Hand-over after the visit to the moulded-pallet plant.

Two people there lift hot wood pallets out of a hydraulic press and stack them, all shift, in wood dust. The plant wants a pedestal manipulator: an arm on a floor stand that reaches into the press, takes the pallet out and sets it on a stack.

- **Pallets:** 1,200 x 800 and 1,200 x 1,000 mm; payload 25 kg. They are too hot to hold. In the mould only the flat, closed top is free, and a pallet can cling with up to 500 N on top of its weight.
- **Reach:** the pallet's middle lies 2.5 m from the stand's axis. The open press leaves 300 mm above the pallet.
- **Heights:** pallet tops from 200 to 1,500 mm above the floor.
- **Stacks:** up to 150° either side of the press, with edges in line within 10 mm.
- **Speed:** 60°/s round the stand, 500 mm/s up and down.
- **Safety:** a stop must not drop the pallet. If the air supply fails, there must be time to set it down from any height.
- **Room:** a floor spot 850 mm across and 2,850 mm of headroom. The hall crane lifts 1,000 kg.
- **Supply:** 380 V three-phase and air at 6 bar. The control cabinet stands apart and isn't part of this job.

We expect to sell 60 a year to plants like this one. It's a middle-priced machine: the buyer compares it with two wages, but also expects his own fitters to service it with ordinary tools.

For our shop, which cuts, folds, welds and machines steel, 60 a year doesn't pay for moulds or castings. Our press brake can't fold a deep channel.

---

**A light pallet on a long lever**

The pallet weighs only 245 N, but it hangs 2.5 m out. In an arm with a horizontal shoulder axis, the pallet alone asks 25 x 9.81 x 2.5 = 613 N m of the motor just to stand still, and the arm's own weight comes on top. A gantry avoids that but needs legs round the press and the stacks, and I have one spot 850 mm across. So I choose a column with a lift, and an arm that folds in the horizontal plane. Bearings carry the weight, and the swing, elbow and wrist motors only accelerate it.

The links are 1,050 and 950 mm, and the middle of the cups sits 887 mm past the wrist: 2,887 mm with everything straight. At 2.5 m with the boom pointing into the press, the elbow is still bent by about 73°, so the boom can run straight in and out.

I estimate 73 kg for carriage and first link, 38 kg for the second, 34 kg for the boom and 25 kg for the pallet. Stretched out, that puts about 2.4 kN m on the lift's guides. Three rows of blocks run on two size 30 rails, the outer rows 230 mm apart, so each outer block sees 2,400 / 0.23 / 2 = 5.2 kN. Breaking a pallet loose at 2.5 m adds about 500 x 2.33 = 1.2 kN m for a moment, or 2.5 kN per block.

With the elbow at a right angle, the second link twists the first with about 1,190 N m. An open channel of 100 x 130 x 6 mm would reach some 275 MPa, above the yield of S235. The closed tube of that size sees 1,190,000 / (2 x 94 x 124 x 6) = 8.5 MPa. The hand holes in both tubes are therefore small and round.

**Lifting a pallet that clings**

The moving side weighs 170 kg with a pallet, or 1,670 N. Add 500 N of cling and the lift needs 2,170 N. A 2 kW servo through a 30:1 worm box and a 19-tooth sprocket gives 6.4 x 30 x 0.65 / 0.058, about 2,100 N. Rather than a bigger drive, I hang a 90 kg steel block on the other end of the lift chain, inside the column. Holding then takes about 785 N, and breaking a pallet loose about 1,285 N. A ball screw would need a separate rope for that weight; a chain over one sprocket does both jobs. I take duplex 12B-2. Two studs at the weight take up its wear.

The stroke is 1,540 mm. Limit switches trip 6 mm past it, and buffers under the cap meet the carriage or the weight at about 16 mm.

**Swing, and fourteen leads through it**

A crossed roller slewing ring with a 292 mm race carries the column. Its outer toothed ring stands still, and the 1.5 kW servo rides on the turntable. A 40:1 planetary gearbox and a 19-tooth pinion on 95 teeth make 200:1, so the rated torque is 4.8 x 200 x 0.85, about 800 N m. At the 2,000 N m peak the pinion carries 400 N m, a tooth force of 400 / 0.038 / cos 20° = 11.2 kN against the gearbox's 12.5 kN radial rating.

The elbow sets a limit here. With the arm straight I estimate 630 kg m² about the column. At 800 N m the elbow would have to pass on about 400 N m, and it is rated for 300. The controller therefore holds the swing to 550 N m in that pose, which leaves about 270 N m at the elbow. That costs some acceleration at full reach.

Backlash shows fifteen-fold at the cups, so the gearbox stands on a seat that a jack screw pushes into mesh, to 0.1 mm. At full speed the loaded arm carries about 350 J. Past the limit switches, a dog under the turntable meets a fixed block through a 450 J crash damper. The motor could reach 90°/s, though, which makes 0.5 x 630 x 1.57² = about 780 J, so the swing drive has a safe speed limit at 63°/s, just above the working speed, where the arm carries about 380 J. That suits the damper only if the limit switch, 1° earlier, has cut the motor's torque: at its peak the motor would add 2,000 x 0.022 / 0.282 = 156 J. The drive's reaction time must be checked against that degree before release.

A slip ring would have to pass motor power, encoder signals and air, and I need less than one turn. The leads instead lie in a U that rolls between the base drum's wall and a spool under the turntable, then rise through the ring. Above that, those for the arm go on through a duct, an energy chain and conduits. They unplug at the chain, and the motors' leads again in the first link, so the harness can be renewed in sections.

**Elbow and wrist**

Both use cycloidal reducers with their own main bearings, so the next link bolts straight to the output flange and I have no separate bearing seats to make. The elbow gives 3.2 x 121 x 0.8, about 300 N m; the wrist 2.4 x 108 x 0.75, about 190 N m. All four motors have brakes and absolute encoders, so the arm can restart inside the press without a homing run.

**Holding by the top face**

Hooks or clamps need free edges, and the mould hides them. Six 110 mm silicone cups on sprung stems hold the top instead, on a frame of slotted aluminium profile. They cover 1,107 x 646 mm, inside the smaller pallet. Relief valves limit the vacuum to 0.3 bar: six lips of 94 mm inside diameter hold 6 x 6,940 x 0.03 = 1,250 N, against 745 N for weight and cling. Beyond that the cups let go, which caps the load on the arm.

One leaking cup spoils the vacuum of its group of three. If each group lay along one side of the frame, the pallet's middle would hang 200 mm outside the three that still hold, and a hot pallet could tip off. So each group's hose crosses the frame on its way to the third cup. The middle then lies 62 mm inside either three, and the cup that bears most takes 0.42 x 245 = 103 N of its 208 N; to be tested with one cup left open.

The suction valves are open without current, and only a powered blow-off valve releases the pallet. A 4 l receiver behind a non-return valve feeds both ejectors if the air fails. From 6 down to 3 bar it gives 12 l of free air, and they use 2.7 l/s: about 4.5 s. Lowering through the whole stroke takes 3.1 s at full speed, plus starting and stopping.

**Weld first, then mill**

At 60 a year the structure is laser-cut plate, sawn tube and turned rings. The column is too deep a channel for our brake, so it is two folded halves of 8 mm plate with a seam down the back and a 20 mm front plate for the rails. Rail, block and reducer seats are milled after welding and stress relief. The column's foot is not faced; it stays bolted to a flat jig plate during welding. Turntable, column and cap are reamed together for their dowels and stay a set.

Assembly starts with the base on trestles, because the spool goes in from below. Then come column, guide rods, counterweight, cap and lift drive, first link, chain, elbow, second link, wrist and boom. Backlash is set before the skirts go on. Hatches in the drum reach the cable loop and the turntable's screws.

**Against the brief**

- Pallet sizes: met, the cups stay inside the smaller one.
- Payload 25 kg: drives sized for it; to be tested.
- Cling of 500 N: within the lift's rating on estimated masses; to be tested on a mould.
- Hot pallets: silicone cups; life to be tested.
- All-shift work: not shown; the motors' heating and the fatigue of the arm's welds are still to be calculated from the press's cycle time.
- Reach 2.5 m: met, 2,887 mm.
- 300 mm over the pallet: met for going in; boom, cups and hoses take about 205 mm. That leaves 95 mm to lift the pallet out of the mould, to be tested against the mould's depth. The wrist needs more height and stays about 210 mm outside the pallet's edge, so the press's upper plate may not reach out further than that.
- Pallet tops 200 to 1,500 mm: met, 142 to 1,682 mm.
- 150° each side: met; the swing turns 165°, and for the far stacks the elbow bends to the side that keeps the swing within that.
- Speed: met; at 3,000 rpm the gearing gives 90°/s, which the safe limit cuts to 63°/s, and 600 mm/s.
- Stacking within 10 mm: to be tested; the swing's backlash gives about ±1 mm, and play in elbow and wrist, bending and twist come on top.
- Stop and air failure: provided for; to be tested.
- Floor spot 850 mm: met, 752 mm counted over the plug; its cable runs on along the floor. The fence stands outside that spot, and its room round press and stacks is still to be measured.
- Headroom 2,850 mm: met, 2,555 mm.
- Crane limit 1,000 kg: about 825 kg estimated; to be weighed.
- 380 V and 6 bar: met; 380 V rectified gives the drives' 540 V bus, and the ejectors are made for 6 bar.
- Wood dust: the ring is sealed, the blocks have seals and the skirt gets a bleed of air, but the lift chain runs open; to be tested.
- Service by the plant's own fitters: hatches, covers and plugs are provided; to be tested with ordinary tools.
- Middle price: not costed; parts and hours must be priced and set against two wages.

Some weak spots stay open. Elbow and wrist have no mechanical stops and rely on their drives' safe limits; I have to add stops, or show that those limits halt each joint before anything strikes. Nothing yet keeps people away from cups that pass at 1.05 x 2.887 = 3 m/s, so that need is missed: the arm's sweep needs a fence whose gates stop the drives. The wrist's conduit hangs about 50 mm lower than the cups, so it needs free room in front of the mould; I have yet to ask the plant about that room and how far the press's upper plate reaches out. Taking the spool out means lifting the robot off the floor, so the leads must prove renewable through the hatches, or the spool needs a split.

The model below still lacks the fence. From the plant's floor plan I have to work out its line round press and stacks, outside the 3.56 m that the frame's corners sweep, and gates for the stacks, far enough out for the arm to stop in time. I won't release the machine to a plant until the fence is in.

design.py (build123d, millimetres) builds the pieces and their assembly, and ends with product, the parts list, where each made piece names the folder of its shop programs. Its other words: bodies: what moves as one, the first standing still; joins: how the copies of a body hold; joints: a tree, each at 0 in the pose drawn; loops: pins that close a linkage; couples: gears, screws, belts and cables; cables: drawn only; order: each copy with the way it comes from, and how far; show: about six seconds of the product at work; stands: false if it is held, hung or bolted down; mounted: what a wall, door or bench holds; carries: the load of its use; yearly: how many are made in a year; spec: the ratings, loads, sizes and flows of such a product; drives: what moves each axis; tools: tool points with their payload; tolerances: datums, sizes and fits that matter, by piece. Part 1 of 5:

FILE: design.py
"""Press loading pedestal manipulator: swing, lift, elbow and wrist, with a vacuum frame for moulded pallets."""
import math
from collections import namedtuple
from functools import cache

from build123d import *


UP, DOWN = (Align.CENTER, Align.CENTER, Align.MIN), (Align.CENTER, Align.CENTER, Align.MAX)
CUT = Mode.SUBTRACT


def polar(r, angle):
    return r * math.cos(math.radians(angle)), r * math.sin(math.radians(angle))


def circle_of(pcd, count, start=0, centre=(0, 0)):
    return [(centre[0] + x, centre[1] + y) for x, y in (polar(pcd / 2, start + 360 * k / count) for k in range(count))]


def both(value):
    return -value, value


# Screws: ISO 261 pitches, ISO 273 clearance holes, DIN 974 counterbores
PITCH = {4: 0.7, 5: 0.8, 6: 1, 8: 1.25, 10: 1.5, 12: 1.75, 16: 2}
CLEAR = {4: 4.5, 5: 5.5, 6: 6.6, 8: 9, 10: 11, 12: 13.5}
COUNTERBORE = {5: (10, 6), 8: (15, 9), 10: (18, 11), 12: (20, 13), 16: (26, 17.5)}
DRILL_POINT = 118
LEAD_IN = 0.8
PILOT_PLAY = 0.04  # taken off every spigot
GLAND_THREAD, SMALL_GLAND, GLAND_PITCH = 32, 12, 1.5  # M32 x 1.5 and M12 x 1.5 of EN 60423
SENSOR_THREAD, NIPPLE_THREAD, FINE_PITCH = 12, 10, 1
HARD_WASHERS = {8: (8.4, 18, 4), 10: (10.5, 22, 4), 12: (13, 24, 4)}  # under high-strength screws that bear on mild steel

# Axes
LINK1, LINK2 = 1050, 950
ELBOW_ANGLE, WRIST_ANGLE = -72, -116
SWING_RANGE, ELBOW_RANGE = 165, 145  # each way
WRIST_RANGE = (-210, 80)  # the boom stops short of the side of the forearm on which its own conduit hangs
LIFT_DOWN, LIFT_UP, OVERRUN = 1000, 540, 6  # the limit switches trip this far past the stroke, before the buffers meet

# Base
FLANGE_D, FLANGE_T = 710, 20
FLANGE_BORE, FLANGE_PCD = 280, 664  # inside the drum the flange is the cable loop's tray; its holes lie outside the skirt
LEVEL_HOLES = circle_of(FLANGE_PCD, 4, 45)
ANCHOR_HOLES, ANCHOR_HOLE_D = circle_of(FLANGE_PCD, 4, 30) + circle_of(FLANGE_PCD, 4, 60), 18  # M16 floor anchors, drilled through the flange
DRUM_D, DRUM_T, DRUM_H = 600, 8, 115
WINDOW_AT, WINDOW_ARC, WINDOW_Z, WINDOW_H = (90, 180, 270), 38, 65, 66  # the cable loop bears on the wall under their sills
SOCKET_WINDOW_ARC, SOCKET_WINDOW_H = 32, 80
HATCH_ARC, HATCH_H, HATCH_T = 48, 96, 2
HATCH_HOLES = [(a, z) for a in both(21.5) for z in both(32)]
AIR_INLET_AT, AIR_INLET_Z, AIR_THREAD, AIR_PITCH = -38, 92, 16, 1.5
PANEL_X, PANEL_W, PANEL_T = 268, 180, 8
SOCKET_CUTOUT, SOCKET_HOLES = (112, 35), [(x, y) for x in both(65) for y in both(16)]  # size 24B of EN 175301-801
DECK_BORE, DECK_T, SEAT_DEPTH = 274, 25, 2  # the bore leaves the turntable's screws open to the hand holes
DECK_Z = FLANGE_T + DRUM_H
DECK_TOP = DECK_Z + DECK_T
DISC_D, SKIRT_T, SKIRT_H, SKIRT_Z = 640, 3, 71, DECK_TOP - 4
SKIRT_AT, SKIRT_ARC = (-70, 110), 179.6  # two halves, which come off sideways
SKIRT_RING_T, SKIRT_SCREWS, SKIRT_TAP = 10, (-81, -27, 27, 81), 9
PURGE_AT, PURGE_Z = -84, 39  # a bleed of air keeps wood dust out of the skirt
GREASE_AT, GREASE_Z, GREASE_THREAD = -130, 92, 12
GREASE_TUBE, GREASE_DRILL, UNION_WAY = 6, 4, 20  # the slewing ring is fed from below, where nothing moves
PANEL_EARTH = (-76, 36)

# Swing stop: limit switches at 166 degrees, dampers from 167 on; they take the 350 J of the loaded arm at full speed
DOG_AT, DOG_R, DOG_SIZE, DOG_PLAY, DOG_SCREWS, DOG_TAP = 45, 271, (50, 20, 64), 1, both(13), 20
DOG_GATE = 116  # the gap in the skirt ring through which the dog comes out with its dampers
DAMPER_R, DAMPER_DROP, SWING_BUFFER = 282, 46, (36, 42, 10, 9)  # diameter, height, stud and its length
STOP_R, STOP_DEPTH, STOP_W, STOP_H, STOP_SLANT, STOP_PLAY = 287, 25, 26, 65, 13, 0.2  # its slanted flanks meet the dampers squarely
SWING_SWITCHES = [polar(280, DOG_AT + a) for a in (0, *both(SWING_RANGE + 3))]  # home and both limits; the dog passes over them

# The leads through the swing joint, with their diameters
LEADS = {"elbow power": 10, "elbow encoder": 7, "air": 8, "wrist power": 10, "wrist encoder": 7, "signals": 7,  # these go on to the arm
         "lift power": 10, "lift encoder": 7, "station": 6, "top limit": 4, "swing power": 10, "swing encoder": 7, "low limit": 4,
         "earth": 5}
LEAD_WAYS = dict(zip(sorted(LEADS, key=LEADS.get, reverse=True),  # the power leads lie one over the other, where a level bend doesn't strain them
                     [(0, v) for v in (*both(6), *both(18))] + [(u, v) for u in both(10.5) for v in (0, *both(12))]
                     + [(u, v) for u in both(19) for v in both(6)]))

# Cable loop: the sleeved leads lie in a U, which rolls between the drum's wall and a spool by a quarter of the swing
BUNDLE_D, LOOP_R, LOOP_AT = 52, 88, 145  # no moving lead bends tighter than 8.8 diameters
SPOOL_D, SPOOL_T, SPOOL_START, SPOOL_ARC = 122, 3, 10, 260  # the bundle goes in by the barrel's open side, and rises on the axis
SPOOL_HEAD_D, SPOOL_HEAD_T, SPOOL_FLOOR_T, SPOOL_PLAY, SPOOL_SCREWS = 170, 8, 6, 3, circle_of(148, 4, 45)
BUSH_THREAD, BUSH_L, BUSH_D, BUSH_H, BUSH_NUT = 63, 18, 78, 25, (70, 8)  # split glands M63 x 1.5 of EN 60423 grip both ends
BUSH_HOLE, BUSH_WAY = BUSH_THREAD + 0.5, BUSH_D + 4
HANGER_AT, HANGER_R, HANGER_W, HANGER_T, HANGER_DROP = 60, 244, 90, 8, 67
WINDOW_R, TRIM_T, TRIM_LIP = 8, 1.5, 3  # the corners of cable windows, and the rubber trim on their edges

# Swing drive
MODULE, RING_TEETH, PINION_TEETH, BACKLASH, FACE_WIDTH = 4, 95, 19, 0.1, 30
PINION_X = -MODULE * (RING_TEETH + PINION_TEETH) / 2
RING_PILOT, RING_PLAY, RACE_D, RING_BORE, RING_H, RING_STEP = 364, 0.4, 292, 200, 42, 7
OUTER_PCD, RING_SLEEVE = 332, (13, 24, 18)  # the sleeves give the turntable's screws five diameters to stretch
OUTER_BOLTS, INNER_BOLTS = circle_of(OUTER_PCD, 12), circle_of(244, 12, 15)
RING_PORT = polar(OUTER_PCD / 2, GREASE_AT)
KEY_HOLES, KEY_HOLE_D = circle_of(OUTER_PCD, 2, 90), 16  # the swing brings each screw of the outer ring under one of them
TABLE_D, TABLE_T = 624, 25
TABLE_Z = DECK_TOP - 2 * SEAT_DEPTH + RING_H + RING_STEP
SPOOL_H = TABLE_Z + SEAT_DEPTH - SPOOL_HEAD_T - FLANGE_T
PLANET_D, PLANET_L, PLANET_PILOT, PLANET_SPIGOT, PLANET_REACH, PLANET_RATIO = 140, 160, 100, 39, 70, 40
PLANET_BOLTS, PLANET_SCREW, PLANET_TAP, PLANET_WAY = circle_of(120, 4, 45), 10, 20, 140
PINION_DROP, PINION_L = 41, 30  # the gearbox's nose carries its bearing down to the teeth
SPLINES, PINION_BORE, SPLINE_D, SPLINE_W, SPLINE_R = 8, 32, 38, 6, 0.4  # ISO 14, 8 x 32 x 38
SEAT_HALF, SEAT_T, SEAT_R, SEAT_ROOM = [(70, 95), (-18, 95), (-70, 36)], 15, 8, 2
SEAT_SCREWS, SEAT_HOLE_D = [(x, y) for x in (-12, 44) for y in both(83)], 15
JACK_Z = 8  # a screw in the foot's rim pushes the seat in to set the backlash, and keeps it there
END_PLATE_D, END_PLATE_T, END_SCREW, END_SINK = 42, 8, 12, 26.9  # countersink for ISO 10642 M12
CLAMP_HOLES = [(x, y) for x in both(110) for y in both(125)]  # they hold turntable and foot on the gantry mill
GREASE_HOLE = (-176, -62)

# Column
FOOT_T, FOOT_Z = 20, TABLE_Z + TABLE_T
FOOT_BOLTS, FOOT_DOWELS, FOOT_DOWEL_D = circle_of(580, 10, 18), circle_of(580, 2, 108), 12
FOOT_DOWEL_DEPTH, FOOT_CABLE_WAY, FOOT_CABLE_X = 19, (200, 140), -34
COLUMN_Z, COLUMN_H, COLUMN_W, COLUMN_BACK, COLUMN_FRONT = FOOT_Z + FOOT_T, 2080, 300, -150, 140
SHELL_T, SHELL_R, FACE_T = 8, 10, 20
FACE_X, CAP_Z = COLUMN_FRONT - FACE_T, COLUMN_Z + COLUMN_H
RIB_DEPTH, RIB_SLOT, RIB_Z = 40, (150, 20), (700, 1250, 1800)
RIB_X = COLUMN_BACK + SHELL_T + RIB_DEPTH / 2
CAP_T, CAP_FRONT, CHAIN_WAY = 20, 180, (36, 54)
CAP_SCREWS_BACK, CAP_SCREWS_FRONT = [(RIB_X, y) for y in (-110, 0, 110)], [(FACE_X + FACE_T / 2, y) for y in (-20, 50, 132)]
CAP_DOWELS, CAP_DOWEL_D, CAP_DOWEL_DEPTH = [(RIB_X, 55), (FACE_X + FACE_T / 2, 72)], 8, 14
EYE_BOLT = (88, 1900)  # swivel eyes: the pair lifts the whole robot, with the arm folded
EYE_PAD = (80, 50, 12)  # welded inside the wall
GUARD_X, GUARD_Z, GUARD_H = (-96, -98.5), 300, 1920  # two lapped angles part the leads from the counterweight
GUARD_FLANGE, GUARD_LAP, GUARD_SCREW_X, GUARD_SCREWS = 34, 30, 24, (0, *both(920))  # the lap takes up the scatter of the column's width
PLATE_AT, PLATE_SIZE, PLATE_SCREWS = (-80, 1490), (140, 60), [(x, y) for x in both(62) for y in both(22)]  # the rating plate
LIFT_GLAND = (35, 2248)
LIMIT_LEAD_X, LIMIT_SCREWS, LIMIT_ARM = -112, (84, 108), (10, 20, 25)  # the switch arm: gap to the wall, thickness, height
RISER_X, DUCT_WAY_Z, DUCT_WAY = -111, 470, (150, 20)
SWING_WAY_Y, SWING_WAY_Z, SWING_WAY, COLUMN_EARTH_Z = 81, 517, (76, 26), 415
HAND_HOLE_AT, HAND_HOLE, HAND_HOLE_LAP = (35, 690), (160, 110), 18  # to the counterweight's chain anchor
HAND_HOLE_SCREWS = [(x, y) for x in both((HAND_HOLE[0] + HAND_HOLE_LAP) / 2) for y in both((HAND_HOLE[1] + HAND_HOLE_LAP) / 2)]
BUTTONS_Z, BUTTONS_SIZE, BUTTONS_SCREWS, BUTTONS_WAY, BUTTONS_WAY_Y = 790, (110, 75, 22), both(46), 14, 24
DUCT_W, DUCT_DEPTH, DUCT_T, DUCT_R, DUCT_X, DUCT_Z, DUCT_H = 60, 100, 5, 7.5, -115, 256, 1315
DUCT_EXIT, DUCT_EXIT_Z = (48, 72), 1534
DUCT_PLUG, DUCT_PLUG_Z, PLUG_SCREWS = (74, 44, 40), 1482, both(20)  # the leads of the energy chain unplug here
SHEET, SHEET_R = 2, 2
BOX_RIGHT, BOX_Z, BOX_H, BOX_FLANGE = 10, 1390, 185, 22
BOX_FRONT_SCREWS, BOX_FLANGE_SCREWS = [(DUCT_X + x, 1445) for x in both(17)], [(BOX_RIGHT + 13, z) for z in (1410, 1550)]
COVER_W, COVER_DEPTH, COVER_H, COVER_R, COVER_FLANGE, COVER_Z = 200, 156, 346, 20, 24, COLUMN_Z + 2
COVER_SCREWS = [(y, z) for y in both(COVER_W / 2 + 14) for z in (50, 300)]
VENT, VENT_D, LUBRICATOR_X = (-108, 292), 16, -34
WEIGHT_BUFFER, CARRIAGE_BUFFER = (53, 48), (163, 45)  # both hang under the cap, and meet 16 mm past the stroke
LIFT_BUFFER, POST_L, POST_TAP = (40, 50, 10, 16), 90, 20  # the weight's hangs on a post, and stops it short of the motor's leads

# Rails: size 30 with flanged blocks
RAIL_Y, RAIL_L, RAIL_Z, RAIL_SEAT = 100, 2040, 1305, 2
RAIL_W, RAIL_H, RAIL_WAIST, RAIL_PITCH, RAIL_SINK = 28, 26, 20.5, 80, 12
RAIL_HOLES = [RAIL_PITCH * (k - 12.5) for k in range(26)]
RAIL_STOP, RAIL_SEAT_START, RAIL_SEAT_R = (25, 40, 25), 30, 5
BLOCK_H, BLOCK_W, BLOCK_L, BLOCK_STEEL, BLOCK_BODY, BLOCK_GAP, BLOCK_FLANGE = 42, 90, 97.4, 70, 58, 6, 16
BLOCK_HOLES = [(x, y) for x in both(26) for y in both(36)]
BLOCKS = [(x, y) for x in (-115, 0, 115) for y in both(RAIL_Y)]
BLOCK_SEAT, BLOCK_SEAT_W, BLOCK_SINK = 1, BLOCK_W + 2, 10  # the seats are milled after welding

# Lift drive: size 63 worm box, ISO 606 chain 12B-2
WORM_CENTRES, WORM_HALF, WORM_W, WORM_TOP, WORM_INPUT, WORM_HUB, WORM_RATIO = 63, 72, 103, 102, 95, 112, 30
WORM_FEET = [(x, y) for x in both(50) for y in both(42.5)]
SHAFT_X, SHAFT_Z, WORM_Y, PILLOW_Y = 110, CAP_Z + CAP_T + WORM_HALF, -95, 105
PILLOW_H, PILLOW_L, PILLOW_W, PILLOW_FOOT, PILLOW_BOLTS = 36.5, 140, 38, 15, both(52.5)  # UCP205
SHIM_T = 0.5  # peeled until the pillow block is in line with the worm box
RISER_W, RISER_H = 40, WORM_HALF - PILLOW_H - SHIM_T
CHAIN_PITCH, ROLLER_D, INNER_W, LINK_W, CHAIN_PIN, CHAIN_W, PLATE_H, PLATE_WAIST, ROW_Y = 19.05, 12.07, 11.68, 15.62, 5.72, 42.16, 16.13, 12.9, 9.73
SPROCKET_TEETH, TOOTH_W, SPROCKET_OD, SPROCKET_HUB, SPROCKET_L = 19, 10.8, 124.3, 80, 54
SPROCKET_R = CHAIN_PITCH / 2 / math.sin(math.pi / SPROCKET_TEETH)
SPROCKET_FACE = -ROW_Y - TOOTH_W / 2
FRONT_LINKS, WRAP_LINKS, BACK_LINKS = 36, 10, 61
CHAIN_PINS = [(SPROCKET_R, -CHAIN_PITCH * k) for k in range(FRONT_LINKS, 0, -1)]
CHAIN_PINS += [polar(SPROCKET_R, 360 * k / SPROCKET_TEETH) for k in range(WRAP_LINKS + 1)]
CHAIN_PINS += [(CHAIN_PINS[-1][0], CHAIN_PINS[-1][1] - CHAIN_PITCH * k) for k in range(1, BACK_LINKS + 1)]
SHAFT_D, KEY_W, KEY_H, KEY_SEAT, KEY_TOP = 25, 8, 7, 4, 15.8  # DIN 6885 key for a 25 mm shaft
TOP_SHAFT_L, COLLAR_D = 276, 32
TOP_SHAFT_Y = WORM_Y - WORM_HUB / 2 + 1
COLLAR = (WORM_Y + WORM_HUB / 2 - TOP_SHAFT_Y, SPROCKET_FACE - TOP_SHAFT_Y)
KEY_L, KEYS_AT = 40, (55, COLLAR[1] + 27)
REST_SIDE, REST_T, REST_L, REST_X, REST_HOLES, REST_ACCESS = 60, 4, 100, -45, both(10), 14
REST_PADS, REST_PAD = both(37), (20, 42, 10)
ANCHOR_T, ANCHOR_EYE, ANCHOR_PIN, TONGUE_L, TONGUE_W = 14, 26, 5.8, 16, 15
ANCHOR_H, ANCHOR_SADDLE = ANCHOR_EYE + 9, ANCHOR_EYE - 9
Anchor = namedtuple("Anchor", "front back width holes screw")
CARRIAGE_ANCHOR = Anchor(-22, 38, 130, [(24.5, y) for y in both(34)], 10)
WEIGHT_ANCHOR = Anchor(-40, 40, 40, [(x, 0) for x in both(26)], 12)

# Counterweight
WEIGHT_X, WEIGHT_SIZE = 30, (170, 250, 270)
TAKE_UP, STUD_L, STUD_IN = 50, 100, 22  # nuts draw the anchor down its two studs, by two links of chain wear
WEIGHT_TOP = SHAFT_Z + CHAIN_PINS[-1][1] - ANCHOR_EYE - TAKE_UP
RODS, ROD_D, ROD_SEAT, ROD_PLAY = [(-71, y) for y in both(92)], 24, 24.25, 0.4
ROD_L = CAP_Z - FOOT_Z - 2
SHOE_L, SHOE_W, SHOE_T, SHOE_NOSE, SLEEVE_D, SHOE_SCREWS = 105, 44, 20, 17, 12, [(45, 0), (75, 0)]

# Carriage and link 1
CARRIAGE_X, CARRIAGE_T, CARRIAGE_W, CARRIAGE_H, CARRIAGE_R = COLUMN_FRONT - RAIL_SEAT + BLOCK_H - BLOCK_SEAT, 25, 310, 350, 5
CARRIAGE_HOLES = [(x + u, y + v) for x, y in BLOCKS for u, v in BLOCK_HOLES]
CARRIAGE_CLAMPS = [(x, y) for x in both(150) for y in both(15)]  # between the gussets; they hold the link on its fixture
ARM_X, ARM_Z = CARRIAGE_X + CARRIAGE_T, SHAFT_Z + CHAIN_PINS[0][1] - ANCHOR_EYE - CARRIAGE_H / 2
LIMIT_Z = (round(ARM_Z - CARRIAGE_H / 2 - LIFT_DOWN - OVERRUN), round(ARM_Z + CARRIAGE_H / 2 + LIFT_UP + OVERRUN))
TUBE1_W, TUBE1_H, TUBE1_T = 100, 130, 6
TUBE1_TOP = ARM_Z + TUBE1_H / 2
GUSSET_T, GUSSET_Y, SNIPE = 10, 33, 10
LOWER_GUSSET = [(425, 0, 0), (425, -22, 12), (215, -45, 300), (75, -103, 60), (0, -103, 0)]  # corners, each with its radius
LOWER_GUSSET_HOLES = [((58, -52), 42), ((130, -37), 28)]
UPPER_GUSSET = [(405, 0, 0), (405, 14, 8), (300, 34, 200), (80, 62, 120), (22, 100, 20), (0, 100, 0)]
GAUGE = (60, 37)
GAUGE_WAY, ARCH_X, JUNCTION_X, JUNCTION_SIZE, JUNCTION_SCREWS, JUNCTION_WAY = (255, -2), 295, 420, (140, 40, 55), both(58), 30
ELBOW_LOOP_X, ELBOW_GLAND_X = 840, 900
ARM_HOLE_D, FOREARM_HOLE_D = 70, 50  # the hand holes are small and round, as both tubes carry the boom in torsion
ARM_COVER, ARM_COVER_R, ARM_COVER_SCREWS = (112, 80), 30, [(x, 0) for x in both(46)]
ARM_HOLES_X, ARM_PLUG = (370, 710), (56, 44, 40)  # the elbow's and the wrist's leads unplug behind the outer one
LUG_AT, LUG_W, LUG_H, LUG_T, LUG_HOLE = (65, 60), 50, 66, 6, (5, 54)
BRACKET_T, BRACKET_R, BRACKET_H, BRACKET_L, BRACKET_CHEEK, BRACKET_SCREWS = 4, 4, 70, 96, 50, both(25)
BRACKET_Z = ARM_Z + CARRIAGE_H / 2 - BRACKET_H / 2

# Energy chain 34 x 74 inside, bend radius 100
TRACK_R, TRACK_H, TRACK_W, TRACK_WALL, TRACK_BAR, TRACK_PIN, TRACK_BEND = 100, 42, 90, 8, 4, 12, 30
TRACK_PITCH = 2 * TRACK_R * math.sin(math.radians(TRACK_BEND / 2))
TRACK_X, TRACK_Y, TRACK_Z, FIXED_RUN, MOVING_RUN = -58, -203, 1387, 9, 14
TRACK_END_Z = TRACK_Z + (MOVING_RUN - FIXED_RUN) * TRACK_PITCH
TRACK_END_L, TRACK_END_SCREWS = 70, [(44, y) for y in both(22)]
TRACK_STAND = TRACK_X - TRACK_H / 2 - DUCT_X - DUCT_W / 2
CONDUIT_D = 32

# Servo motors: square frame, lengths of body and encoder cap, spigot, bolt circle, screw, shaft, sockets along the body and the way they point
Servo = namedtuple("Servo", "frame body cap cap_d pilot pcd screw shaft reach sockets aim")
SWING_SERVO = Servo(130, 140, 25, 72, 110, 145, 8, 22, 50, (100, 130), -90)
LIFT_SERVO = Servo(130, 150, 28, 72, 110, 145, 8, 22, 50, (42, 70), -120)
ELBOW_SERVO = Servo(100, 145, 25, 66, 95, 115, 8, 22, 45, (97, 127), None)
WRIST_SERVO = Servo(80, 128, 20, None, 70, 90, 6, 19, 40, (80, 108), None)
SERVO_FLANGE, SERVO_BRAKE, SERVO_SPIGOT = 12, 42, 5
PLUGS = ((17, 22, 38), (12, 16, 34))  # power and encoder plug: thread, diameter, length

# Cycloidal reducers and their housings; heights are from the output face
Joint = namedtuple("Joint", "servo flange body pcd screw output output_pcd output_screw ratio housing top pocket")
ELBOW = Joint(ELBOW_SERVO, 159, 134, 146.5, 6, 112, 80, 10, 121, 180, 153, 140)
WRIST = Joint(WRIST_SERVO, 133, 110, 121.5, 5, 92, 66, 8, 108, 150, 137, 112)
CASE_FOOT, CASE_FLANGE, CASE_SEAT, CASE_TOP, ORING_Z, ORING_CORD, ORING_LEAD_IN = 8, 24, 44, 66, 54, 2, 1
HOUSING_FOOT, HOUSING_ROOF, MOTOR_SEAT, OUTPUT_RECESS, HOUSING_EDGE = 13, 68, 113, 3, 2
CASE_BOLTS, OUTPUT_BOLTS, OUTPUT_DOWEL_D, OUTPUT_DOWEL_AT, OUTPUT_DOWEL_DEPTH = 12, 6, 6, 30, 9
OUTPUT_DOWEL_ZONE = 0.02  # the position of the dowel's hole, from the pilot
MOTOR_CORD, MOTOR_GROOVE, MOTOR_LEAD_IN = 1.5, (2, 1.15), 0.3  # the O-ring round the motor's spigot; width and depth of its groove
PORT_AT, PORT_Z, PORT_TAP, DRAIN_D = 90, 95, 12, 6  # grease goes in through the output flange and out here; a drain keeps the pocket dry
ELBOW_Z, WRIST_Z = ARM_Z - 83, ARM_Z - 206

# Link 2
HUB_D, HUB_H, HUB_ROOF, HUB_ROOM, HUB_BORE, HUB_RECESS, HUB_RECESS_H = 180, 110, 22, 148, 50, 172, 5
HUB_Z = ELBOW_Z + OUTPUT_RECESS - HUB_H
HUB_SCREWS, HUB_CLAMPS = circle_of(160, 4, 45), circle_of(130, 4)  # the inner four hold the welded link on the mill
TUBE2_SIDE, TUBE2_T, TUBE2_Z = 100, 4, HUB_Z + HUB_H / 2
LOOP_END_X, WRIST_LOOP_X, WRIST_GLAND, LIGHT_AT, LIGHT_THREAD = 380, 690, (790, 14), (828, -26), 20
FOREARM_HOLE_X = 740  # a hand hole underneath
HUB_RIB_END, HUB_RIB_AT, HUB_RIB_T, HUB_RIB_Z, HUB_RIB_LAND = 280, 70, 6, 28, 6
LIGHT_D, LIGHT_POLE, LIGHT_BASE, LIGHT_TIER = 52, 110, 28, 51

# Boom: bracket, and a frame of 45 x 90 profile with 10 mm slots
BOOM_TOP = WRIST_Z + OUTPUT_RECESS
NECK_TAIL, NECK_END, NECK_W, NECK_T, CHEEK_T, NECK_TAIL_H = -78, 293, 120, 15, 5, 56
CHEEK_KNEES = (20, 190)
END_T, END_W, END_SCREW_Y = 12, 200, 82
FLOOR_X, FLOOR_L, NIPPLE_WAY = 78, 64, 25
MANIFOLD_X, MANIFOLD_SIZE, MANIFOLD_TAP = 200, (100, 96, 28), 13  # inside the bracket
MANIFOLD_SCREWS = [(x, y) for x in both(40) for y in both(40)]
RECEIVER_X, RECEIVER_D, RECEIVER_L, RECEIVER_FOOT = 930, 80, 900, (50, 70, 5)  # on the inner side of a rail
VALVE_X, VALVE_SIZE, VALVE_SCREWS, VALVE_WAY = 0, (50, 30, 25), both(19), 20
EJECTOR_X, EJECTOR_SIZE, EJECTOR_SCREWS, CHEEK_AXIS = 145, (130, 22, 25), both(40), -20
VACUUM_TUBE, LIMITER_X, LIMITER_H = 10, 18, 16
PROFILE_W, PROFILE_H, SLOT_W, SLOT_LIP, SLOT_ROOM, SLOT_DEPTH, CORE_D, PROFILE_R = 45, 90, 10, 4.5, 20, 13.5, 10.2, 3
SLOTS = both(PROFILE_H / 4)
BOOM_Z = BOOM_TOP - PROFILE_H / 2
FRAME_X, FRAME_W, BOOM_RAIL_L = NECK_END + END_T, 460, 1200
TIP_BAR_L, CORE_THREAD, CORE_TAP = FRAME_W - 2 * PROFILE_W, 12, 34
TIP_BAR_X = BOOM_RAIL_L - 45
TIE_L, TIE_BACK, TIE_T, TIE_R, TIE_SLOT_X = 100, 42, 5, 5, (60, 85)
ROOT_BAR_L = FRAME_W - 2 * TIE_R  # it ends where the tie plates' bends begin
CUP_X, ROOT_CUP_Y = (720, 1385), 135  # with the root cups ahead of their bar, all six seal on a pallet from 1,100 mm long
HOLDER_W, HOLDER_T, HOLDER_R, HOLDER_REACH, STEM_OUT, STEM_THREAD = 52, 5, 8, 58, 38, 16
CUP_D, CUP_H, STEM_UP, STEM_DOWN, STEM_GUIDE = 110, 22, 58, 68, (-10, 34)  # at full stroke the tees on the stems still pass under the forearm


# Helpers

def at(origin, z=(0, 0, 1), x=None):
    """A place whose z axis points the given way."""
    return Plane(origin, x_dir=x, z_dir=z).location


def lifted(points, z):
    return [(x, y, z) for x, y in points]


def radial(r, angle, z):
    return at((*polar(r, angle), z), (*polar(1, angle), 0), (0, 0, -1))


def revolved(*points):
    """The solid that the half section (r, z) sweeps about z."""
    with BuildPart() as body:
        with BuildSketch(Plane.XZ):
            Polygon(*points, align=None)
        revolve(axis=Axis.Z)
    return body.part


def rod(d, low, high, mode=Mode.ADD):
    with Locations((0, 0, low)):
        Cylinder(d / 2, high - low, align=UP, mode=mode)


def hexagon(across, low, high):
    extrude(Pos(0, 0, low) * Face(Wire.make_polygon([polar(across / math.sqrt(3), 60 * k) for k in range(6)])), amount=high - low,
            dir=(0, 0, 1))


def drill(places, d, depth):
    """Holes that go down the z axis of each place."""
    with Locations(*places):
        Cylinder(d / 2, depth, align=DOWN, mode=CUT)


def point_of(d):
    return d / 2 / math.tan(math.radians(DRILL_POINT / 2))


def core_of(d, pitch=None):
    return math.ceil((d - (pitch or PITCH[d])) * 10 - 0.51) / 10 if d != 8 or pitch else 6.8


def tap(places, d, depth):
    """Blind threads; the core drill goes three pitches deeper."""
    core, floor = core_of(d), depth + 3 * PITCH[d]
    cutter = revolved((0, 0), (d / 2, 0), (d / 2, -depth), (core / 2, -depth), (core / 2, -floor), (0, -floor - point_of(core)))
    with Locations(*places):
        add(cutter, mode=CUT)


def dowel_holes(places, d, depth):
    """Blind, so that no dowel can drop out."""
    cutter = revolved((0, 0), (d / 2, 0), (d / 2, -depth), (0, -depth - point_of(d)))
    with Locations(*places):
        add(cutter, mode=CUT)


def counterbore(places, screw, depth, sink=None):
    drill(places, CLEAR[screw], depth)
    drill(places, COUNTERBORE[screw][0], sink or COUNTERBORE[screw][1])


def window(place, size, depth):
    with BuildSketch(Plane(place)) as opening:
        RectangleRounded(*size, WINDOW_R)
    extrude(opening.sketch, amount=-depth, mode=CUT)


def recess(place, d, depth):
    """A pilot bore with its lead-in."""
    cutter = revolved((0, 0), (d / 2 + LEAD_IN, 0), (d / 2, -LEAD_IN), (d / 2, -depth), (0, -depth))
    with Locations(place):
        add(cutter, mode=CUT)


def under(points, z=0):
    return [at((x, y, z), (0, 0, -1)) for x, y in points]


def keyway(bore, width, top, low, high):
    rod(bore, low, high, CUT)
    with Locations((top / 2, 0, low)):
        Box(top, width, high - low, align=UP, mode=CUT)


def rounded_outline(corners):
    with BuildSketch() as outline:
        Polygon(*[c[:2] for c in corners], align=None)
        for x, y, r in corners:
            if r:
                fillet(outline.vertices().sort_by_distance((x, y, 0))[0], r)
    return outline.sketch


def gear_outline(teeth):
    """Involute teeth, 20 degrees, the first on +x."""
    pitch_r = MODULE * teeth / 2
    base, root, tip = pitch_r * math.cos(math.radians(20)), pitch_r - 1.25 * MODULE, pitch_r + MODULE

    def half_angle(r):
        pressure = math.acos(min(base / r, 1))
        return math.degrees((math.pi * MODULE - BACKLASH) / 4 / pitch_r + math.tan(math.radians(20)) - math.radians(20) - math.tan(pressure) + pressure)

    start, step = max(base, root), 360 / teeth
    radii = [start + (tip - start) * (k / 6) ** 1.5 for k in range(7)]
    blend = MODULE / 2 * (root < base)  # the fillet that the hob leaves under the base circle
    flank, foot = half_angle(start), half_angle(start) + math.degrees(math.asin(blend / (root + blend)))
    with BuildLine() as tooth:
        for side in both(1):
            Spline(*[polar(r, side * half_angle(r)) for r in radii])
            if blend:
                heel = polar(math.sqrt((root + blend) ** 2 - blend ** 2), side * flank)
                Line(heel, polar(base, side * flank))
                RadiusArc(heel, polar(root, side * foot), side * blend)
        ThreePointArc(polar(tip, -half_angle(tip)), (tip, 0), polar(tip, half_angle(tip)))
        ThreePointArc(polar(root, foot), polar(root, step / 2), polar(root, step - foot))
    return Face(Wire([edge.rotate(Axis.Z, step * k) for k in range(teeth) for edge in tooth.edges()]))


def sector(inner, outer, arc, height, angle=0):
    """A piece of a ring, centred on z = 0."""
    with BuildPart() as part:
        with BuildSketch(Plane.XZ.rotated((0, 0, angle - arc / 2))):
            with Locations(((inner + outer) / 2, 0)):
                Rectangle(outer - inner, height)
        revolve(axis=Axis.Z, revolution_arc=arc)
    return part.part


def tube_section(plane, w, h, wall, r):
    with BuildSketch(plane) as section:
        RectangleRounded(w, h, r)
        RectangleRounded(w - 2 * wall, h - 2 * wall, r - wall, mode=CUT)
    return section.sketch


def folded(plane, corners, t):
    """The section of folded sheet from its middle line: corners (x, y, inside radius)."""
    points, sides = [Vector(c[:2]) for c in corners], []
    ways = [(b - a).normalized() for a, b in zip(points, points[1:])]
    for side in both(1):
        row = []
        for k, p in enumerate(points):
            a, b = ways[max(k - 1, 0)], ways[min(k, len(ways) - 1)]
            turn = a.cross(b).Z
            q = p + (Vector(-a.Y, a.X) + Vector(-b.Y, b.X) * abs(turn)) * side * t / 2
            row.append((q.X, q.Y, (corners[k][2] + t * (turn * side < 0)) * abs(turn)))
        sides.append(row)
    return plane * rounded_outline(sides[0] + sides[1][::-1])


# Base

def make_floor_flange():
    with BuildPart() as flange:
        with BuildSketch():
            Circle(FLANGE_D / 2)
            Circle(FLANGE_BORE / 2, mode=CUT)
        extrude(amount=FLANGE_T)
        drill(lifted(ANCHOR_HOLES, FLANGE_T), ANCHOR_HOLE_D, FLANGE_T)
        drill(lifted(LEVEL_HOLES, FLANGE_T), 16, FLANGE_T)
    return flange.part


DRUM_SCREWS = [(middle + a, DRUM_H / 2 + z) for middle in WINDOW_AT for a, z in HATCH_HOLES]
AIR_PORT, GREASE_PORT = radial(DRUM_D / 2, AIR_INLET_AT, AIR_INLET_Z), radial(DRUM_D / 2, GREASE_AT, GREASE_Z)


def make_drum():
    with BuildPart() as drum:
        rod(DRUM_D, 0, DRUM_H)
        rod(DRUM_D - 2 * DRUM_T, 0, DRUM_H, CUT)
        with Locations((0, 0, WINDOW_Z)):
            for angle in WINDOW_AT:  # hand holes to the cable loop, the switches and the turntable's screws
                add(sector(DRUM_D / 2 - 20, DRUM_D / 2 + 5, WINDOW_ARC, WINDOW_H, angle), mode=CUT)
        with Locations((0, 0, DRUM_H / 2)):
            add(sector(DRUM_D / 2 - 20, DRUM_D / 2 + 5, SOCKET_WINDOW_ARC, SOCKET_WINDOW_H), mode=CUT)
        drill([radial(DRUM_D / 2, a, z) for a, z in DRUM_SCREWS], 5, 2 * DRUM_T)
        drill([AIR_PORT], AIR_THREAD, 2 * DRUM_T)
        drill([GREASE_PORT], GREASE_THREAD, 2 * DRUM_T)
    return drum.part


def make_hatch():
    with BuildPart() as hatch:
        add(sector(DRUM_D / 2, DRUM_D / 2 + HATCH_T, HATCH_ARC, HATCH_H))
        drill([radial(DRUM_D / 2 + HATCH_T, a, z) for a, z in HATCH_HOLES], CLEAR[5], 2 * HATCH_T)
    return hatch.part


def make_socket_panel():
    with BuildPart() as panel:
        with BuildSketch():
            Rectangle(PANEL_W, DRUM_H)
            RectangleRounded(*SOCKET_CUTOUT, 4, mode=CUT)
        extrude(amount=PANEL_T)
        drill(lifted(SOCKET_HOLES, PANEL_T), 4, PANEL_T)
        drill(lifted([PANEL_EARTH], PANEL_T), 6, PANEL_T)
    return panel.part


def make_bush_hanger():
    """y points up from the bush's axis."""
    x = HANGER_W / 2
    with BuildPart() as hanger:
        extrude(rounded_outline([(-x, -x, 30), (x, -x, 30), (x, HANGER_DROP, 0), (-x, HANGER_DROP, 0)]), amount=HANGER_T, dir=(0, 0, 1))
        drill([(0, 0, HANGER_T)], BUSH_HOLE, HANGER_T)
    return hanger.part


def stop_outline(play=0, beyond=0):
    """x points outward. beyond draws the flanks on past the outer face."""
    half = [(x, STOP_W / 2 + play + x * math.tan(math.radians(STOP_SLANT))) for x in (-STOP_DEPTH / 2 - play, STOP_DEPTH / 2 + beyond)]
    return rounded_outline([(x, -y, 0) for x, y in half] + [(x, y, 0) for x, y in half[::-1]])


def make_deck():
    with BuildPart() as deck:
        with BuildSketch():
            Circle(DRUM_D / 2)
            Circle(DECK_BORE / 2, mode=CUT)
            with PolarLocations(STOP_R, 1, DOG_AT + 180):
                add(stop_outline(STOP_PLAY, 5), mode=CUT)
        extrude(amount=DECK_T)
        recess(Pos(0, 0, DECK_T), RING_PILOT, SEAT_DEPTH)
        drill(lifted(OUTER_BOLTS, DECK_T), 12, DECK_T)
        drill(lifted(SWING_SWITCHES, DECK_T), SENSOR_THREAD, DECK_T)
        drill(lifted([RING_PORT], DECK_T), UNION_WAY, DECK_T)
    return deck.part


def make_stop_block():
    """It is let through the deck's rim, and welded above and below."""
    with BuildPart() as block:
        extrude(stop_outline(), amount=STOP_H, dir=(0, 0, 1))
    return block.part


SKIRT_HOLES = [(a, (SKIRT_RING_T - SKIRT_H) / 2) for a in SKIRT_SCREWS]
SKIRT_PORT = radial(DISC_D / 2, PURGE_AT - SKIRT_AT[0], PURGE_Z - SKIRT_H / 2)
SKIRT_RING_HOLES = [radial(DISC_D / 2 - SKIRT_T, middle + a, SKIRT_RING_T / 2) for middle in SKIRT_AT for a in SKIRT_SCREWS]


def make_rear_skirt():
    with BuildPart() as skirt:
        add(sector(DISC_D / 2 - SKIRT_T, DISC_D / 2, SKIRT_ARC, SKIRT_H))
        drill([radial(DISC_D / 2, a, z) for a, z in SKIRT_HOLES], CLEAR[5], 2 * SKIRT_T)
    return skirt.part


def make_skirt():
    with BuildPart() as skirt:
        add(make_rear_skirt())
        drill([SKIRT_PORT], NIPPLE_THREAD, 2 * SKIRT_T)
    return skirt.part


def make_skirt_ring():
    """It is welded round the deck, and is open where the swing dog goes in and out."""
    with BuildPart() as ring:
        with BuildSketch():
            Circle(DISC_D / 2 - SKIRT_T)
            Circle(DRUM_D / 2, mode=CUT)
            with PolarLocations(DISC_D / 2, 1, DOG_AT):
                Rectangle(2 * (DISC_D - DRUM_D), DOG_GATE, mode=CUT)
        extrude(amount=SKIRT_RING_T)
        tap(SKIRT_RING_HOLES, 5, SKIRT_TAP)
    return ring.part


# Swing

TABLE_SEAT_SCREWS = [(PINION_X + x, y) for x, y in SEAT_SCREWS]


def make_turntable():
    slot_r = 4
    with BuildPart() as table:
        with BuildSketch():
            Circle(TABLE_D / 2)
            Circle(BUSH_WAY / 2, mode=CUT)
            with PolarLocations(DOG_R - DOG_SIZE[0] / 2 - slot_r, 1, DOG_AT):  # the dog slides in from the rim
                RectangleRounded(2 * DOG_SIZE[0], DOG_SIZE[1] + DOG_PLAY, slot_r, align=(Align.MIN, Align.CENTER), mode=CUT)
        extrude(amount=TABLE_T)
        recess(Rot(180, 0, 0), RACE_D, SEAT_DEPTH)
        drill([(PINION_X, 0, TABLE_T)], PLANET_WAY, TABLE_T)
        drill(lifted(INNER_BOLTS + FOOT_BOLTS + TABLE_SEAT_SCREWS, TABLE_T), 12, TABLE_T)
        drill(lifted(KEY_HOLES, TABLE_T), KEY_HOLE_D, TABLE_T)
        dowel_holes(lifted(FOOT_DOWELS, TABLE_T), FOOT_DOWEL_D, FOOT_DOWEL_DEPTH)
        drill(lifted([GREASE_HOLE] + CLAMP_HOLES + SPOOL_SCREWS, TABLE_T), CLEAR[6], TABLE_T)
    return table.part


def make_spool_head():
    with BuildPart() as head:
        rod(SPOOL_HEAD_D, 0, SPOOL_HEAD_T)
        drill([(0, 0, SPOOL_HEAD_T)], BUSH_HOLE, SPOOL_HEAD_T)
        drill(lifted(SPOOL_SCREWS, SPOOL_HEAD_T), 6, SPOOL_HEAD_T)
    return head.part


def make_spool_barrel():
    with BuildPart() as barrel:
        add(sector(SPOOL_D / 2 - SPOOL_T, SPOOL_D / 2, SPOOL_ARC, SPOOL_H))
    return barrel.part


def clip_drop(d):
    """From a P-clip's screw to the middle of its loop."""
    return d / 2 + 11


SPOOL_CLIP_HOLE = (LOOP_R + clip_drop(BUNDLE_D), 0)


def make_spool_floor():
    """It turns flush in the floor flange's bore, and carries the wound part of the loop."""
    with BuildPart() as floor:
        rod(FLANGE_BORE - 2 * SPOOL_PLAY, 0, SPOOL_FLOOR_T)
        drill(lifted([SPOOL_CLIP_HOLE], SPOOL_FLOOR_T), 6, SPOOL_FLOOR_T)
    return floor.part


DOG_HOLES = [(x, 0, 0) for x in DOG_SCREWS]
DAMPER_SEATS = [at((DAMPER_R - DOG_R, side * DOG_SIZE[1] / 2, -DAMPER_DROP), (0, side, 0)) for side in both(1)]


def make_swing_dog():
    """The turntable's slot takes the blow; two screws hold it up to the column's foot."""
    with BuildPart() as dog:
        Box(*DOG_SIZE, align=DOWN)
        tap(DOG_HOLES, 10, DOG_TAP)
        drill(DAMPER_SEATS[:1], SWING_BUFFER[2], DOG_SIZE[1])
    return dog.part


SEAT_GREASE_HOLE = (GREASE_HOLE[0] - PINION_X, GREASE_HOLE[1])


def seat_outline():
    return rounded_outline([(x, y, SEAT_R) for x, y in SEAT_HALF + [(x, -y) for x, y in SEAT_HALF[::-1]]])


def make_gearbox_seat():
    """It lifts off the turntable with the gearbox and the pinion."""
    with BuildPart() as seat:
        extrude(seat_outline(), amount=SEAT_T, dir=(0, 0, 1))
        recess(Pos(0, 0, SEAT_T), PLANET_PILOT, SEAT_T)
        drill(lifted(PLANET_BOLTS, SEAT_T), CLEAR[PLANET_SCREW], SEAT_T)
        drill(lifted(SEAT_SCREWS, SEAT_T), SEAT_HOLE_D, SEAT_T)
        drill(lifted([SEAT_GREASE_HOLE], SEAT_T), CLEAR[6], SEAT_T)
    return seat.part


def splines(play=0):
    """The grooves of the pinion's bore, or with play the ribs of its shaft."""
    with BuildSketch() as star:
        for k in range(SPLINES // 2):
            RectangleRounded(SPLINE_D - 20 * play, SPLINE_W - play, SPLINE_R, rotation=360 * k / SPLINES)
    return star.sketch


def make_pinion():
    with BuildPart() as pinion:
        extrude(gear_outline(PINION_TEETH), amount=PINION_L, dir=(0, 0, 1))
        recess(Pos(0, 0, PINION_L), PINION_BORE, PINION_L)
        extrude(splines(), amount=PINION_L, dir=(0, 0, 1), mode=CUT)
    return pinion.part


END_PLATE_RIM = [(END_PLATE_D / 2 - 1, END_PLATE_T), (END_PLATE_D / 2, END_PLATE_T - 1), (END_PLATE_D / 2, 0)]
END_PLATE_BORE = [(END_SINK / 2, END_PLATE_T), (CLEAR[END_SCREW] / 2, END_PLATE_T - (END_SINK - CLEAR[END_SCREW]) / 2),
                  (CLEAR[END_SCREW] / 2, 0)]


def make_end_plate():
    with BuildPart() as plate:
        add(revolved(*END_PLATE_RIM, *END_PLATE_BORE[::-1]))
    return plate.part


# Column

FOOT_DOG_HOLES = [polar(DOG_R + x, DOG_AT) for x in DOG_SCREWS]
JACK_HOLE, JACK_WALL = radial(DISC_D / 2, 180, JACK_Z), DISC_D / 2 + PINION_X + SEAT_HALF[-1][0] - SEAT_ROOM


def make_column_foot():
    room = offset(seat_outline(), SEAT_ROOM)
    with BuildPart() as foot:
        with BuildSketch():
            Circle(DISC_D / 2)
            with Locations((PINION_X, 0)):
                add(room, mode=CUT)
            with Locations((FOOT_CABLE_X, 0)):
                RectangleRounded(*FOOT_CABLE_WAY, 10, mode=CUT)
        extrude(amount=FOOT_T)
        counterbore(lifted(FOOT_BOLTS, FOOT_T), 12, FOOT_T)
        counterbore(lifted(FOOT_DOG_HOLES, FOOT_T), 10, FOOT_T)
        drill(lifted(KEY_HOLES, FOOT_T), KEY_HOLE_D, FOOT_T)
        drill([JACK_HOLE], 8, JACK_WALL + 1)
        drill(lifted(FOOT_DOWELS, FOOT_T), FOOT_DOWEL_D, FOOT_T)
        drill(lifted(RODS, FOOT_T), ROD_SEAT, FOOT_T)
        drill(lifted(CLAMP_HOLES, FOOT_T), CLEAR[6], FOOT_T)
    return foot.part


def on_side(side, x, z):
    """On the column's left (-1) or right (1) wall."""
    return at((x, side * COLUMN_W / 2, z - COLUMN_Z), (0, side, 0), (0, 0, 1))


def on_back(y, z):
    return at((COLUMN_BACK, y, z - COLUMN_Z), (-1, 0, 0), (0, 0, 1))


SERVICE_FACE, PLATE_FACE, COLUMN_EARTH = on_side(1, *HAND_HOLE_AT), on_back(*PLATE_AT), on_back(SWING_WAY_Y, COLUMN_EARTH_Z)
DUCT_WAY_FACE, SWING_WAY_FACE = on_side(-1, RISER_X, DUCT_WAY_Z), on_back(SWING_WAY_Y, SWING_WAY_Z)


def shell_threads(side):
    """Places, thread and pitch."""
    back = [([on_back(y, COVER_Z + z) for y, z in COVER_SCREWS if y * side > 0], 5, PITCH[5]),
            ([on_back(side * BUTTONS_SCREWS[1], BUTTONS_Z)], 4, PITCH[4])]
    if side < 0:
        return back + [([on_side(side, *LIFT_GLAND)], GLAND_THREAD, GLAND_PITCH),
                       ([on_side(side, *p) for p in BOX_FLANGE_SCREWS], 5, PITCH[5]),
                       ([PLATE_FACE * Pos(*p) for p in PLATE_SCREWS], 4, PITCH[4])]
    return back + [([on_side(side, x, z) for z in LIMIT_Z for x in LIMIT_SCREWS], 6, PITCH[6]),
                   ([on_side(side, LIMIT_LEAD_X, z) for z in LIMIT_Z], SMALL_GLAND, GLAND_PITCH),
                   ([SERVICE_FACE * Pos(*p) for p in HAND_HOLE_SCREWS], 5, PITCH[5]), ([COLUMN_EARTH], 6, PITCH[6])]


def guard_holes(side):
    return [on_side(side, GUARD_X[side > 0] + GUARD_SCREW_X, GUARD_Z + GUARD_H / 2 + z) for z in GUARD_SCREWS]


def shell_fold(side):
    x, y = COLUMN_BACK + SHELL_T / 2, side * (COLUMN_W - SHELL_T) / 2
    return [(FACE_X, y, 0), (x, y, SHELL_R), (x, 0, 0)]

def column_shell(side):
    # The channel is too deep for the brake, so two halves meet in a seam down the back
    with BuildPart() as shell:
        extrude(folded(Plane.XY, shell_fold(side), SHELL_T), amount=COLUMN_H, dir=(0, 0, 1))
        if side < 0:
            window(DUCT_WAY_FACE, DUCT_WAY, SHELL_T)
        else:
            window(SWING_WAY_FACE, SWING_WAY, SHELL_T)
            window(SERVICE_FACE, HAND_HOLE, SHELL_T)
            drill([on_back(BUTTONS_WAY_Y, BUTTONS_Z)], BUTTONS_WAY, SHELL_T)
        drill([on_side(side, *EYE_BOLT)], CLEAR[12], SHELL_T)
        drill(guard_holes(side), CLEAR[4], SHELL_T)
        for places, thread, _ in shell_threads(side):
            drill(places, thread, SHELL_T)
    return shell.part


def make_left_shell():
    return column_shell(-1)


def make_right_shell():
    return column_shell(1)


def make_eye_pad():
    with BuildPart() as pad:
        with BuildSketch():
            RectangleRounded(*EYE_PAD[:2], 8)
        extrude(amount=EYE_PAD[2])
        drill([(0, 0, EYE_PAD[2])], 12, EYE_PAD[2])
    return pad.part


GUARD_Y = COLUMN_W / 2 - SHELL_T - SHEET / 2
GUARD_FOLD = [(GUARD_FLANGE, GUARD_Y, 0), (0, GUARD_Y, SHEET_R), (0, -GUARD_LAP / 2, 0)]
GUARD_THREADS = [at((GUARD_SCREW_X, GUARD_Y + SHEET / 2, z), (0, 1, 0)) for z in GUARD_SCREWS]


def make_cable_guard():
    """Once the leads are laid, it is lowered in clear of both walls, and its screws draw it to one of them."""
    with BuildPart() as guard:
        extrude(folded(Plane.XY, GUARD_FOLD, SHEET), amount=GUARD_H / 2, both=True)
        drill(GUARD_THREADS, 4, SHEET)
    return guard.part


LIMIT_X = CARRIAGE_X + CARRIAGE_T / 2
LIMIT_ARM_HOLES = [at((x, LIMIT_ARM[1], LIMIT_ARM[2] / 2), (0, 1, 0)) for x in (*LIMIT_SCREWS, LIMIT_X)]


def make_switch_arm():
    """y = 0 is the column's wall. It holds a limit switch against the edge of the carriage plate."""
    (gap, t, high), heel, tip = LIMIT_ARM, LIMIT_SCREWS[0] - 12, LIMIT_X + 14
    with BuildPart() as arm:
        extrude(rounded_outline([(heel, 0, 0), (COLUMN_FRONT, 0, 0), (COLUMN_FRONT + gap, gap, 6), (tip, gap, 0), (tip, t, 0), (heel, t, 0)]),
                amount=high, dir=(0, 0, 1))
        drill(LIMIT_ARM_HOLES[:-1], CLEAR[6], t)
        drill(LIMIT_ARM_HOLES[-1:], SENSOR_THREAD, t)
    return arm.part


def screwed_cover(size, r, screws, screw=5):
    with BuildPart() as cover:
        with BuildSketch():
            RectangleRounded(*size, r)
        extrude(amount=SHEET)
        drill(lifted(screws, SHEET), CLEAR[screw], SHEET)
    return cover.part


def make_service_cover():
    return screwed_cover([size + 2 * HAND_HOLE_LAP for size in HAND_HOLE], HAND_HOLE_LAP / 2, HAND_HOLE_SCREWS)


def make_rating_plate():
    return screwed_cover(PLATE_SIZE, 4, PLATE_SCREWS, 4)


FACE_RAIL_HOLES = [(RAIL_Z - COLUMN_Z + x, y) for y in both(RAIL_Y) for x in RAIL_HOLES]
FACE_STOP_HOLES = [(RAIL_Z - COLUMN_Z - (RAIL_L + RAIL_STOP[0]) / 2, y) for y in both(RAIL_Y)]
FACE_TOP_HOLES = [at((COLUMN_H, -y, x - FACE_X), (1, 0, 0)) for x, y in CAP_SCREWS_FRONT + CAP_DOWELS[1:]]
RAIL_SEAT_W, FACE_TAP = RAIL_W + 2, 20
RAIL_SEATS = both(RAIL_Y - (RAIL_SEAT_W - RAIL_W) / 2)


def make_column_face():
    """x runs up the column. Each rail lies against the outer shoulder of its seat, which stops short of the foot."""
    with BuildPart() as face:
        Box(COLUMN_H, COLUMN_W, FACE_T, align=(Align.MIN, Align.CENTER, Align.MIN))
        with BuildSketch(Plane.XY.offset(FACE_T)):
            with Locations(*[(RAIL_SEAT_START, y) for y in RAIL_SEATS]):
                RectangleRounded(COLUMN_H, RAIL_SEAT_W, RAIL_SEAT_R, align=(Align.MIN, Align.CENTER))
        extrude(amount=-RAIL_SEAT, mode=CUT)
        drill(lifted(FACE_RAIL_HOLES + FACE_STOP_HOLES, FACE_T), 8, FACE_T)
        tap(FACE_TOP_HOLES[:-1], 10, FACE_TAP)
        dowel_holes(FACE_TOP_HOLES[-1:], CAP_DOWEL_D, CAP_DOWEL_DEPTH)
    return face.part


def make_rail_stop():
    with BuildPart() as stop:
        Box(*RAIL_STOP, align=UP)
        drill([(0, 0, RAIL_STOP[2])], CLEAR[8], RAIL_STOP[2])
    return stop.part


def rib_outline():
    x, y = RIB_DEPTH / 2, COLUMN_W / 2 - SHELL_T - 0.2
    return rounded_outline([(x, -y, 0), (x, y, 0), (-x, y, SHELL_R + 2), (-x, -y, SHELL_R + 2)])


def make_column_rib():
    with BuildPart() as rib:
        with BuildSketch():
            add(rib_outline())
            RectangleRounded(*RIB_SLOT, WINDOW_R, rotation=90, mode=CUT)
        extrude(amount=SHELL_T)
    return rib.part


def make_top_bar():
    with BuildPart() as bar:
        extrude(rib_outline(), amount=CAP_T, dir=(0, 0, 1))
        drill([(0, y, CAP_T) for _, y in CAP_SCREWS_BACK], 10, CAP_T)
        dowel_holes([(0, CAP_DOWELS[0][1], CAP_T)], CAP_DOWEL_D, CAP_DOWEL_DEPTH)
    return bar.part


CAP_WORM_HOLES = [(SHAFT_X + x, WORM_Y + y) for x, y in WORM_FEET]
CAP_PILLOW_HOLES = [(SHAFT_X + x, PILLOW_Y) for x in PILLOW_BOLTS]
CAP_REST_HOLES = [(REST_X + x, WORM_Y) for x in REST_HOLES]


def make_cap():
    y, r = COLUMN_W / 2, SHELL_R + SHELL_T
    with BuildPart() as cap:
        with BuildSketch():
            add(rounded_outline([(CAP_FRONT, -y, 5), (CAP_FRONT, y, 5), (COLUMN_BACK, y, r), (COLUMN_BACK, -y, r)]))
            with Locations(*[(SHAFT_X + x, 0) for x in both(SPROCKET_R)]):
                RectangleRounded(*CHAIN_WAY, 6, mode=CUT)
        extrude(amount=CAP_T)
        counterbore(lifted(CAP_SCREWS_BACK + CAP_SCREWS_FRONT + RODS + [WEIGHT_BUFFER], CAP_T), 10, CAP_T)
        counterbore(under(CAP_WORM_HOLES), 8, CAP_T)
        drill(lifted(CAP_DOWELS, CAP_T), CAP_DOWEL_D, CAP_T)
        drill(lifted(CAP_PILLOW_HOLES + [CARRIAGE_BUFFER], CAP_T), 10, CAP_T)
        drill(lifted(CAP_REST_HOLES, CAP_T), 6, CAP_T)
    return cap.part


POST_HOLES = [Pos(0, 0, 0), *under([(0, 0)], -POST_L)]


def make_buffer_post():
    with BuildPart() as post:
        rod(LIFT_BUFFER[0], -POST_L, 0)
        tap(POST_HOLES, LIFT_BUFFER[2], POST_TAP)
    return post.part


DUCT_Y = -(COLUMN_W + DUCT_DEPTH) / 2
DUCT_SCREWS = [at((x - DUCT_X, -DUCT_DEPTH / 2, z - DUCT_Z), (0, -1, 0)) for x, z in BOX_FRONT_SCREWS]
DUCT_SCREWS += [at((DUCT_W / 2, TRACK_Y + y - DUCT_Y, TRACK_Z + x - DUCT_Z), (1, 0, 0)) for x, y in TRACK_END_SCREWS]
DUCT_SCREWS += [at((DUCT_W / 2, TRACK_Y + y - DUCT_Y, DUCT_PLUG_Z - DUCT_Z), (1, 0, 0)) for y in PLUG_SCREWS]
DUCT_INLET = at((RISER_X - DUCT_X, DUCT_DEPTH / 2, DUCT_WAY_Z - DUCT_Z), (0, 1, 0), (0, 0, 1))
DUCT_OUTLET = at((DUCT_W / 2, TRACK_Y - DUCT_Y, DUCT_EXIT_Z - DUCT_Z), (1, 0, 0), (0, 0, 1))


def make_duct():
    with BuildPart() as duct:
        extrude(tube_section(Plane.XY, DUCT_W, DUCT_DEPTH, DUCT_T, DUCT_R), amount=DUCT_H)
        window(DUCT_INLET, DUCT_WAY, DUCT_T)
        window(DUCT_OUTLET, DUCT_EXIT, DUCT_T)
        drill(DUCT_SCREWS, 5, DUCT_T)
    return duct.part


BOX_LEFT, BOX_FRONT, BOX_SIDE, BOX_ROOF_GAP = DUCT_X - DUCT_W / 2, -DUCT_DEPTH - SHEET / 2, BOX_RIGHT - SHEET / 2, 1
BOX_FOLD = [(BOX_LEFT, BOX_FRONT, 0), (BOX_SIDE, BOX_FRONT, SHEET_R), (BOX_SIDE, -SHEET / 2, SHEET_R),
            (BOX_RIGHT + BOX_FLANGE, -SHEET / 2, 0)]


def make_chain_box():
    """y = 0 is the column's wall."""
    fold, roof = SHEET + SHEET_R, BOX_H - SHEET / 2
    with BuildPart() as box:
        extrude(folded(Plane.XY, BOX_FOLD, SHEET), amount=BOX_H - fold, dir=(0, 0, 1))
        extrude(folded(Plane.YZ.offset(BOX_LEFT), [(BOX_FRONT, BOX_H - 2 * fold, 0), (BOX_FRONT, roof, SHEET_R), (-BOX_ROOF_GAP, roof, 0)],
                       SHEET), amount=BOX_RIGHT - fold - BOX_LEFT, dir=(1, 0, 0))
        drill([at((x, -DUCT_DEPTH, z - BOX_Z), (0, 1, 0)) for x, z in BOX_FRONT_SCREWS], CLEAR[5], SHEET)
        drill([at((x, 0, z - BOX_Z), (0, 1, 0)) for x, z in BOX_FLANGE_SCREWS], CLEAR[5], SHEET)
    return box.part


COVER_FOLD = [(-SHEET / 2, COVER_W / 2 + COVER_FLANGE, 0), (-SHEET / 2, (COVER_W - SHEET) / 2, SHEET_R),
              (SHEET / 2 - COVER_DEPTH, (COVER_W - SHEET) / 2, COVER_R - SHEET)]
COVER_FOLD += [(x, -y, r) for x, y, r in COVER_FOLD[::-1]]


def make_motor_cover():
    """x = 0 is the column's back."""
    with BuildPart() as cover:
        extrude(folded(Plane.XY, COVER_FOLD, SHEET), amount=COVER_H, dir=(0, 0, 1))
        drill([at((0, y, z), (1, 0, 0)) for y, z in COVER_SCREWS], CLEAR[5], SHEET)
        drill([at((VENT[0], -COVER_W / 2, VENT[1]), (0, -1, 0))], VENT_D + 0.5, SHEET)
    return cover.part


def make_cover_lid():
    with BuildPart() as lid:
        extrude(rounded_outline([(0, -COVER_W / 2, 0), (0, COVER_W / 2, 0), (-COVER_DEPTH, COVER_W / 2, COVER_R),
                                 (-COVER_DEPTH, -COVER_W / 2, COVER_R)]), amount=SHEET, dir=(0, 0, 1))
        drill([(LUBRICATOR_X, 0, SHEET)], NIPPLE_THREAD + 0.5, SHEET)
    return lid.part


# Lift

ROD_TAP, WEIGHT_TAP, STUD_TAP = 22, 20, STUD_IN + 3


def make_guide_rod():
    with BuildPart() as guide:
        rod(ROD_D, 0, ROD_L)
        tap([(0, 0, ROD_L)], 10, ROD_TAP)
    return guide.part
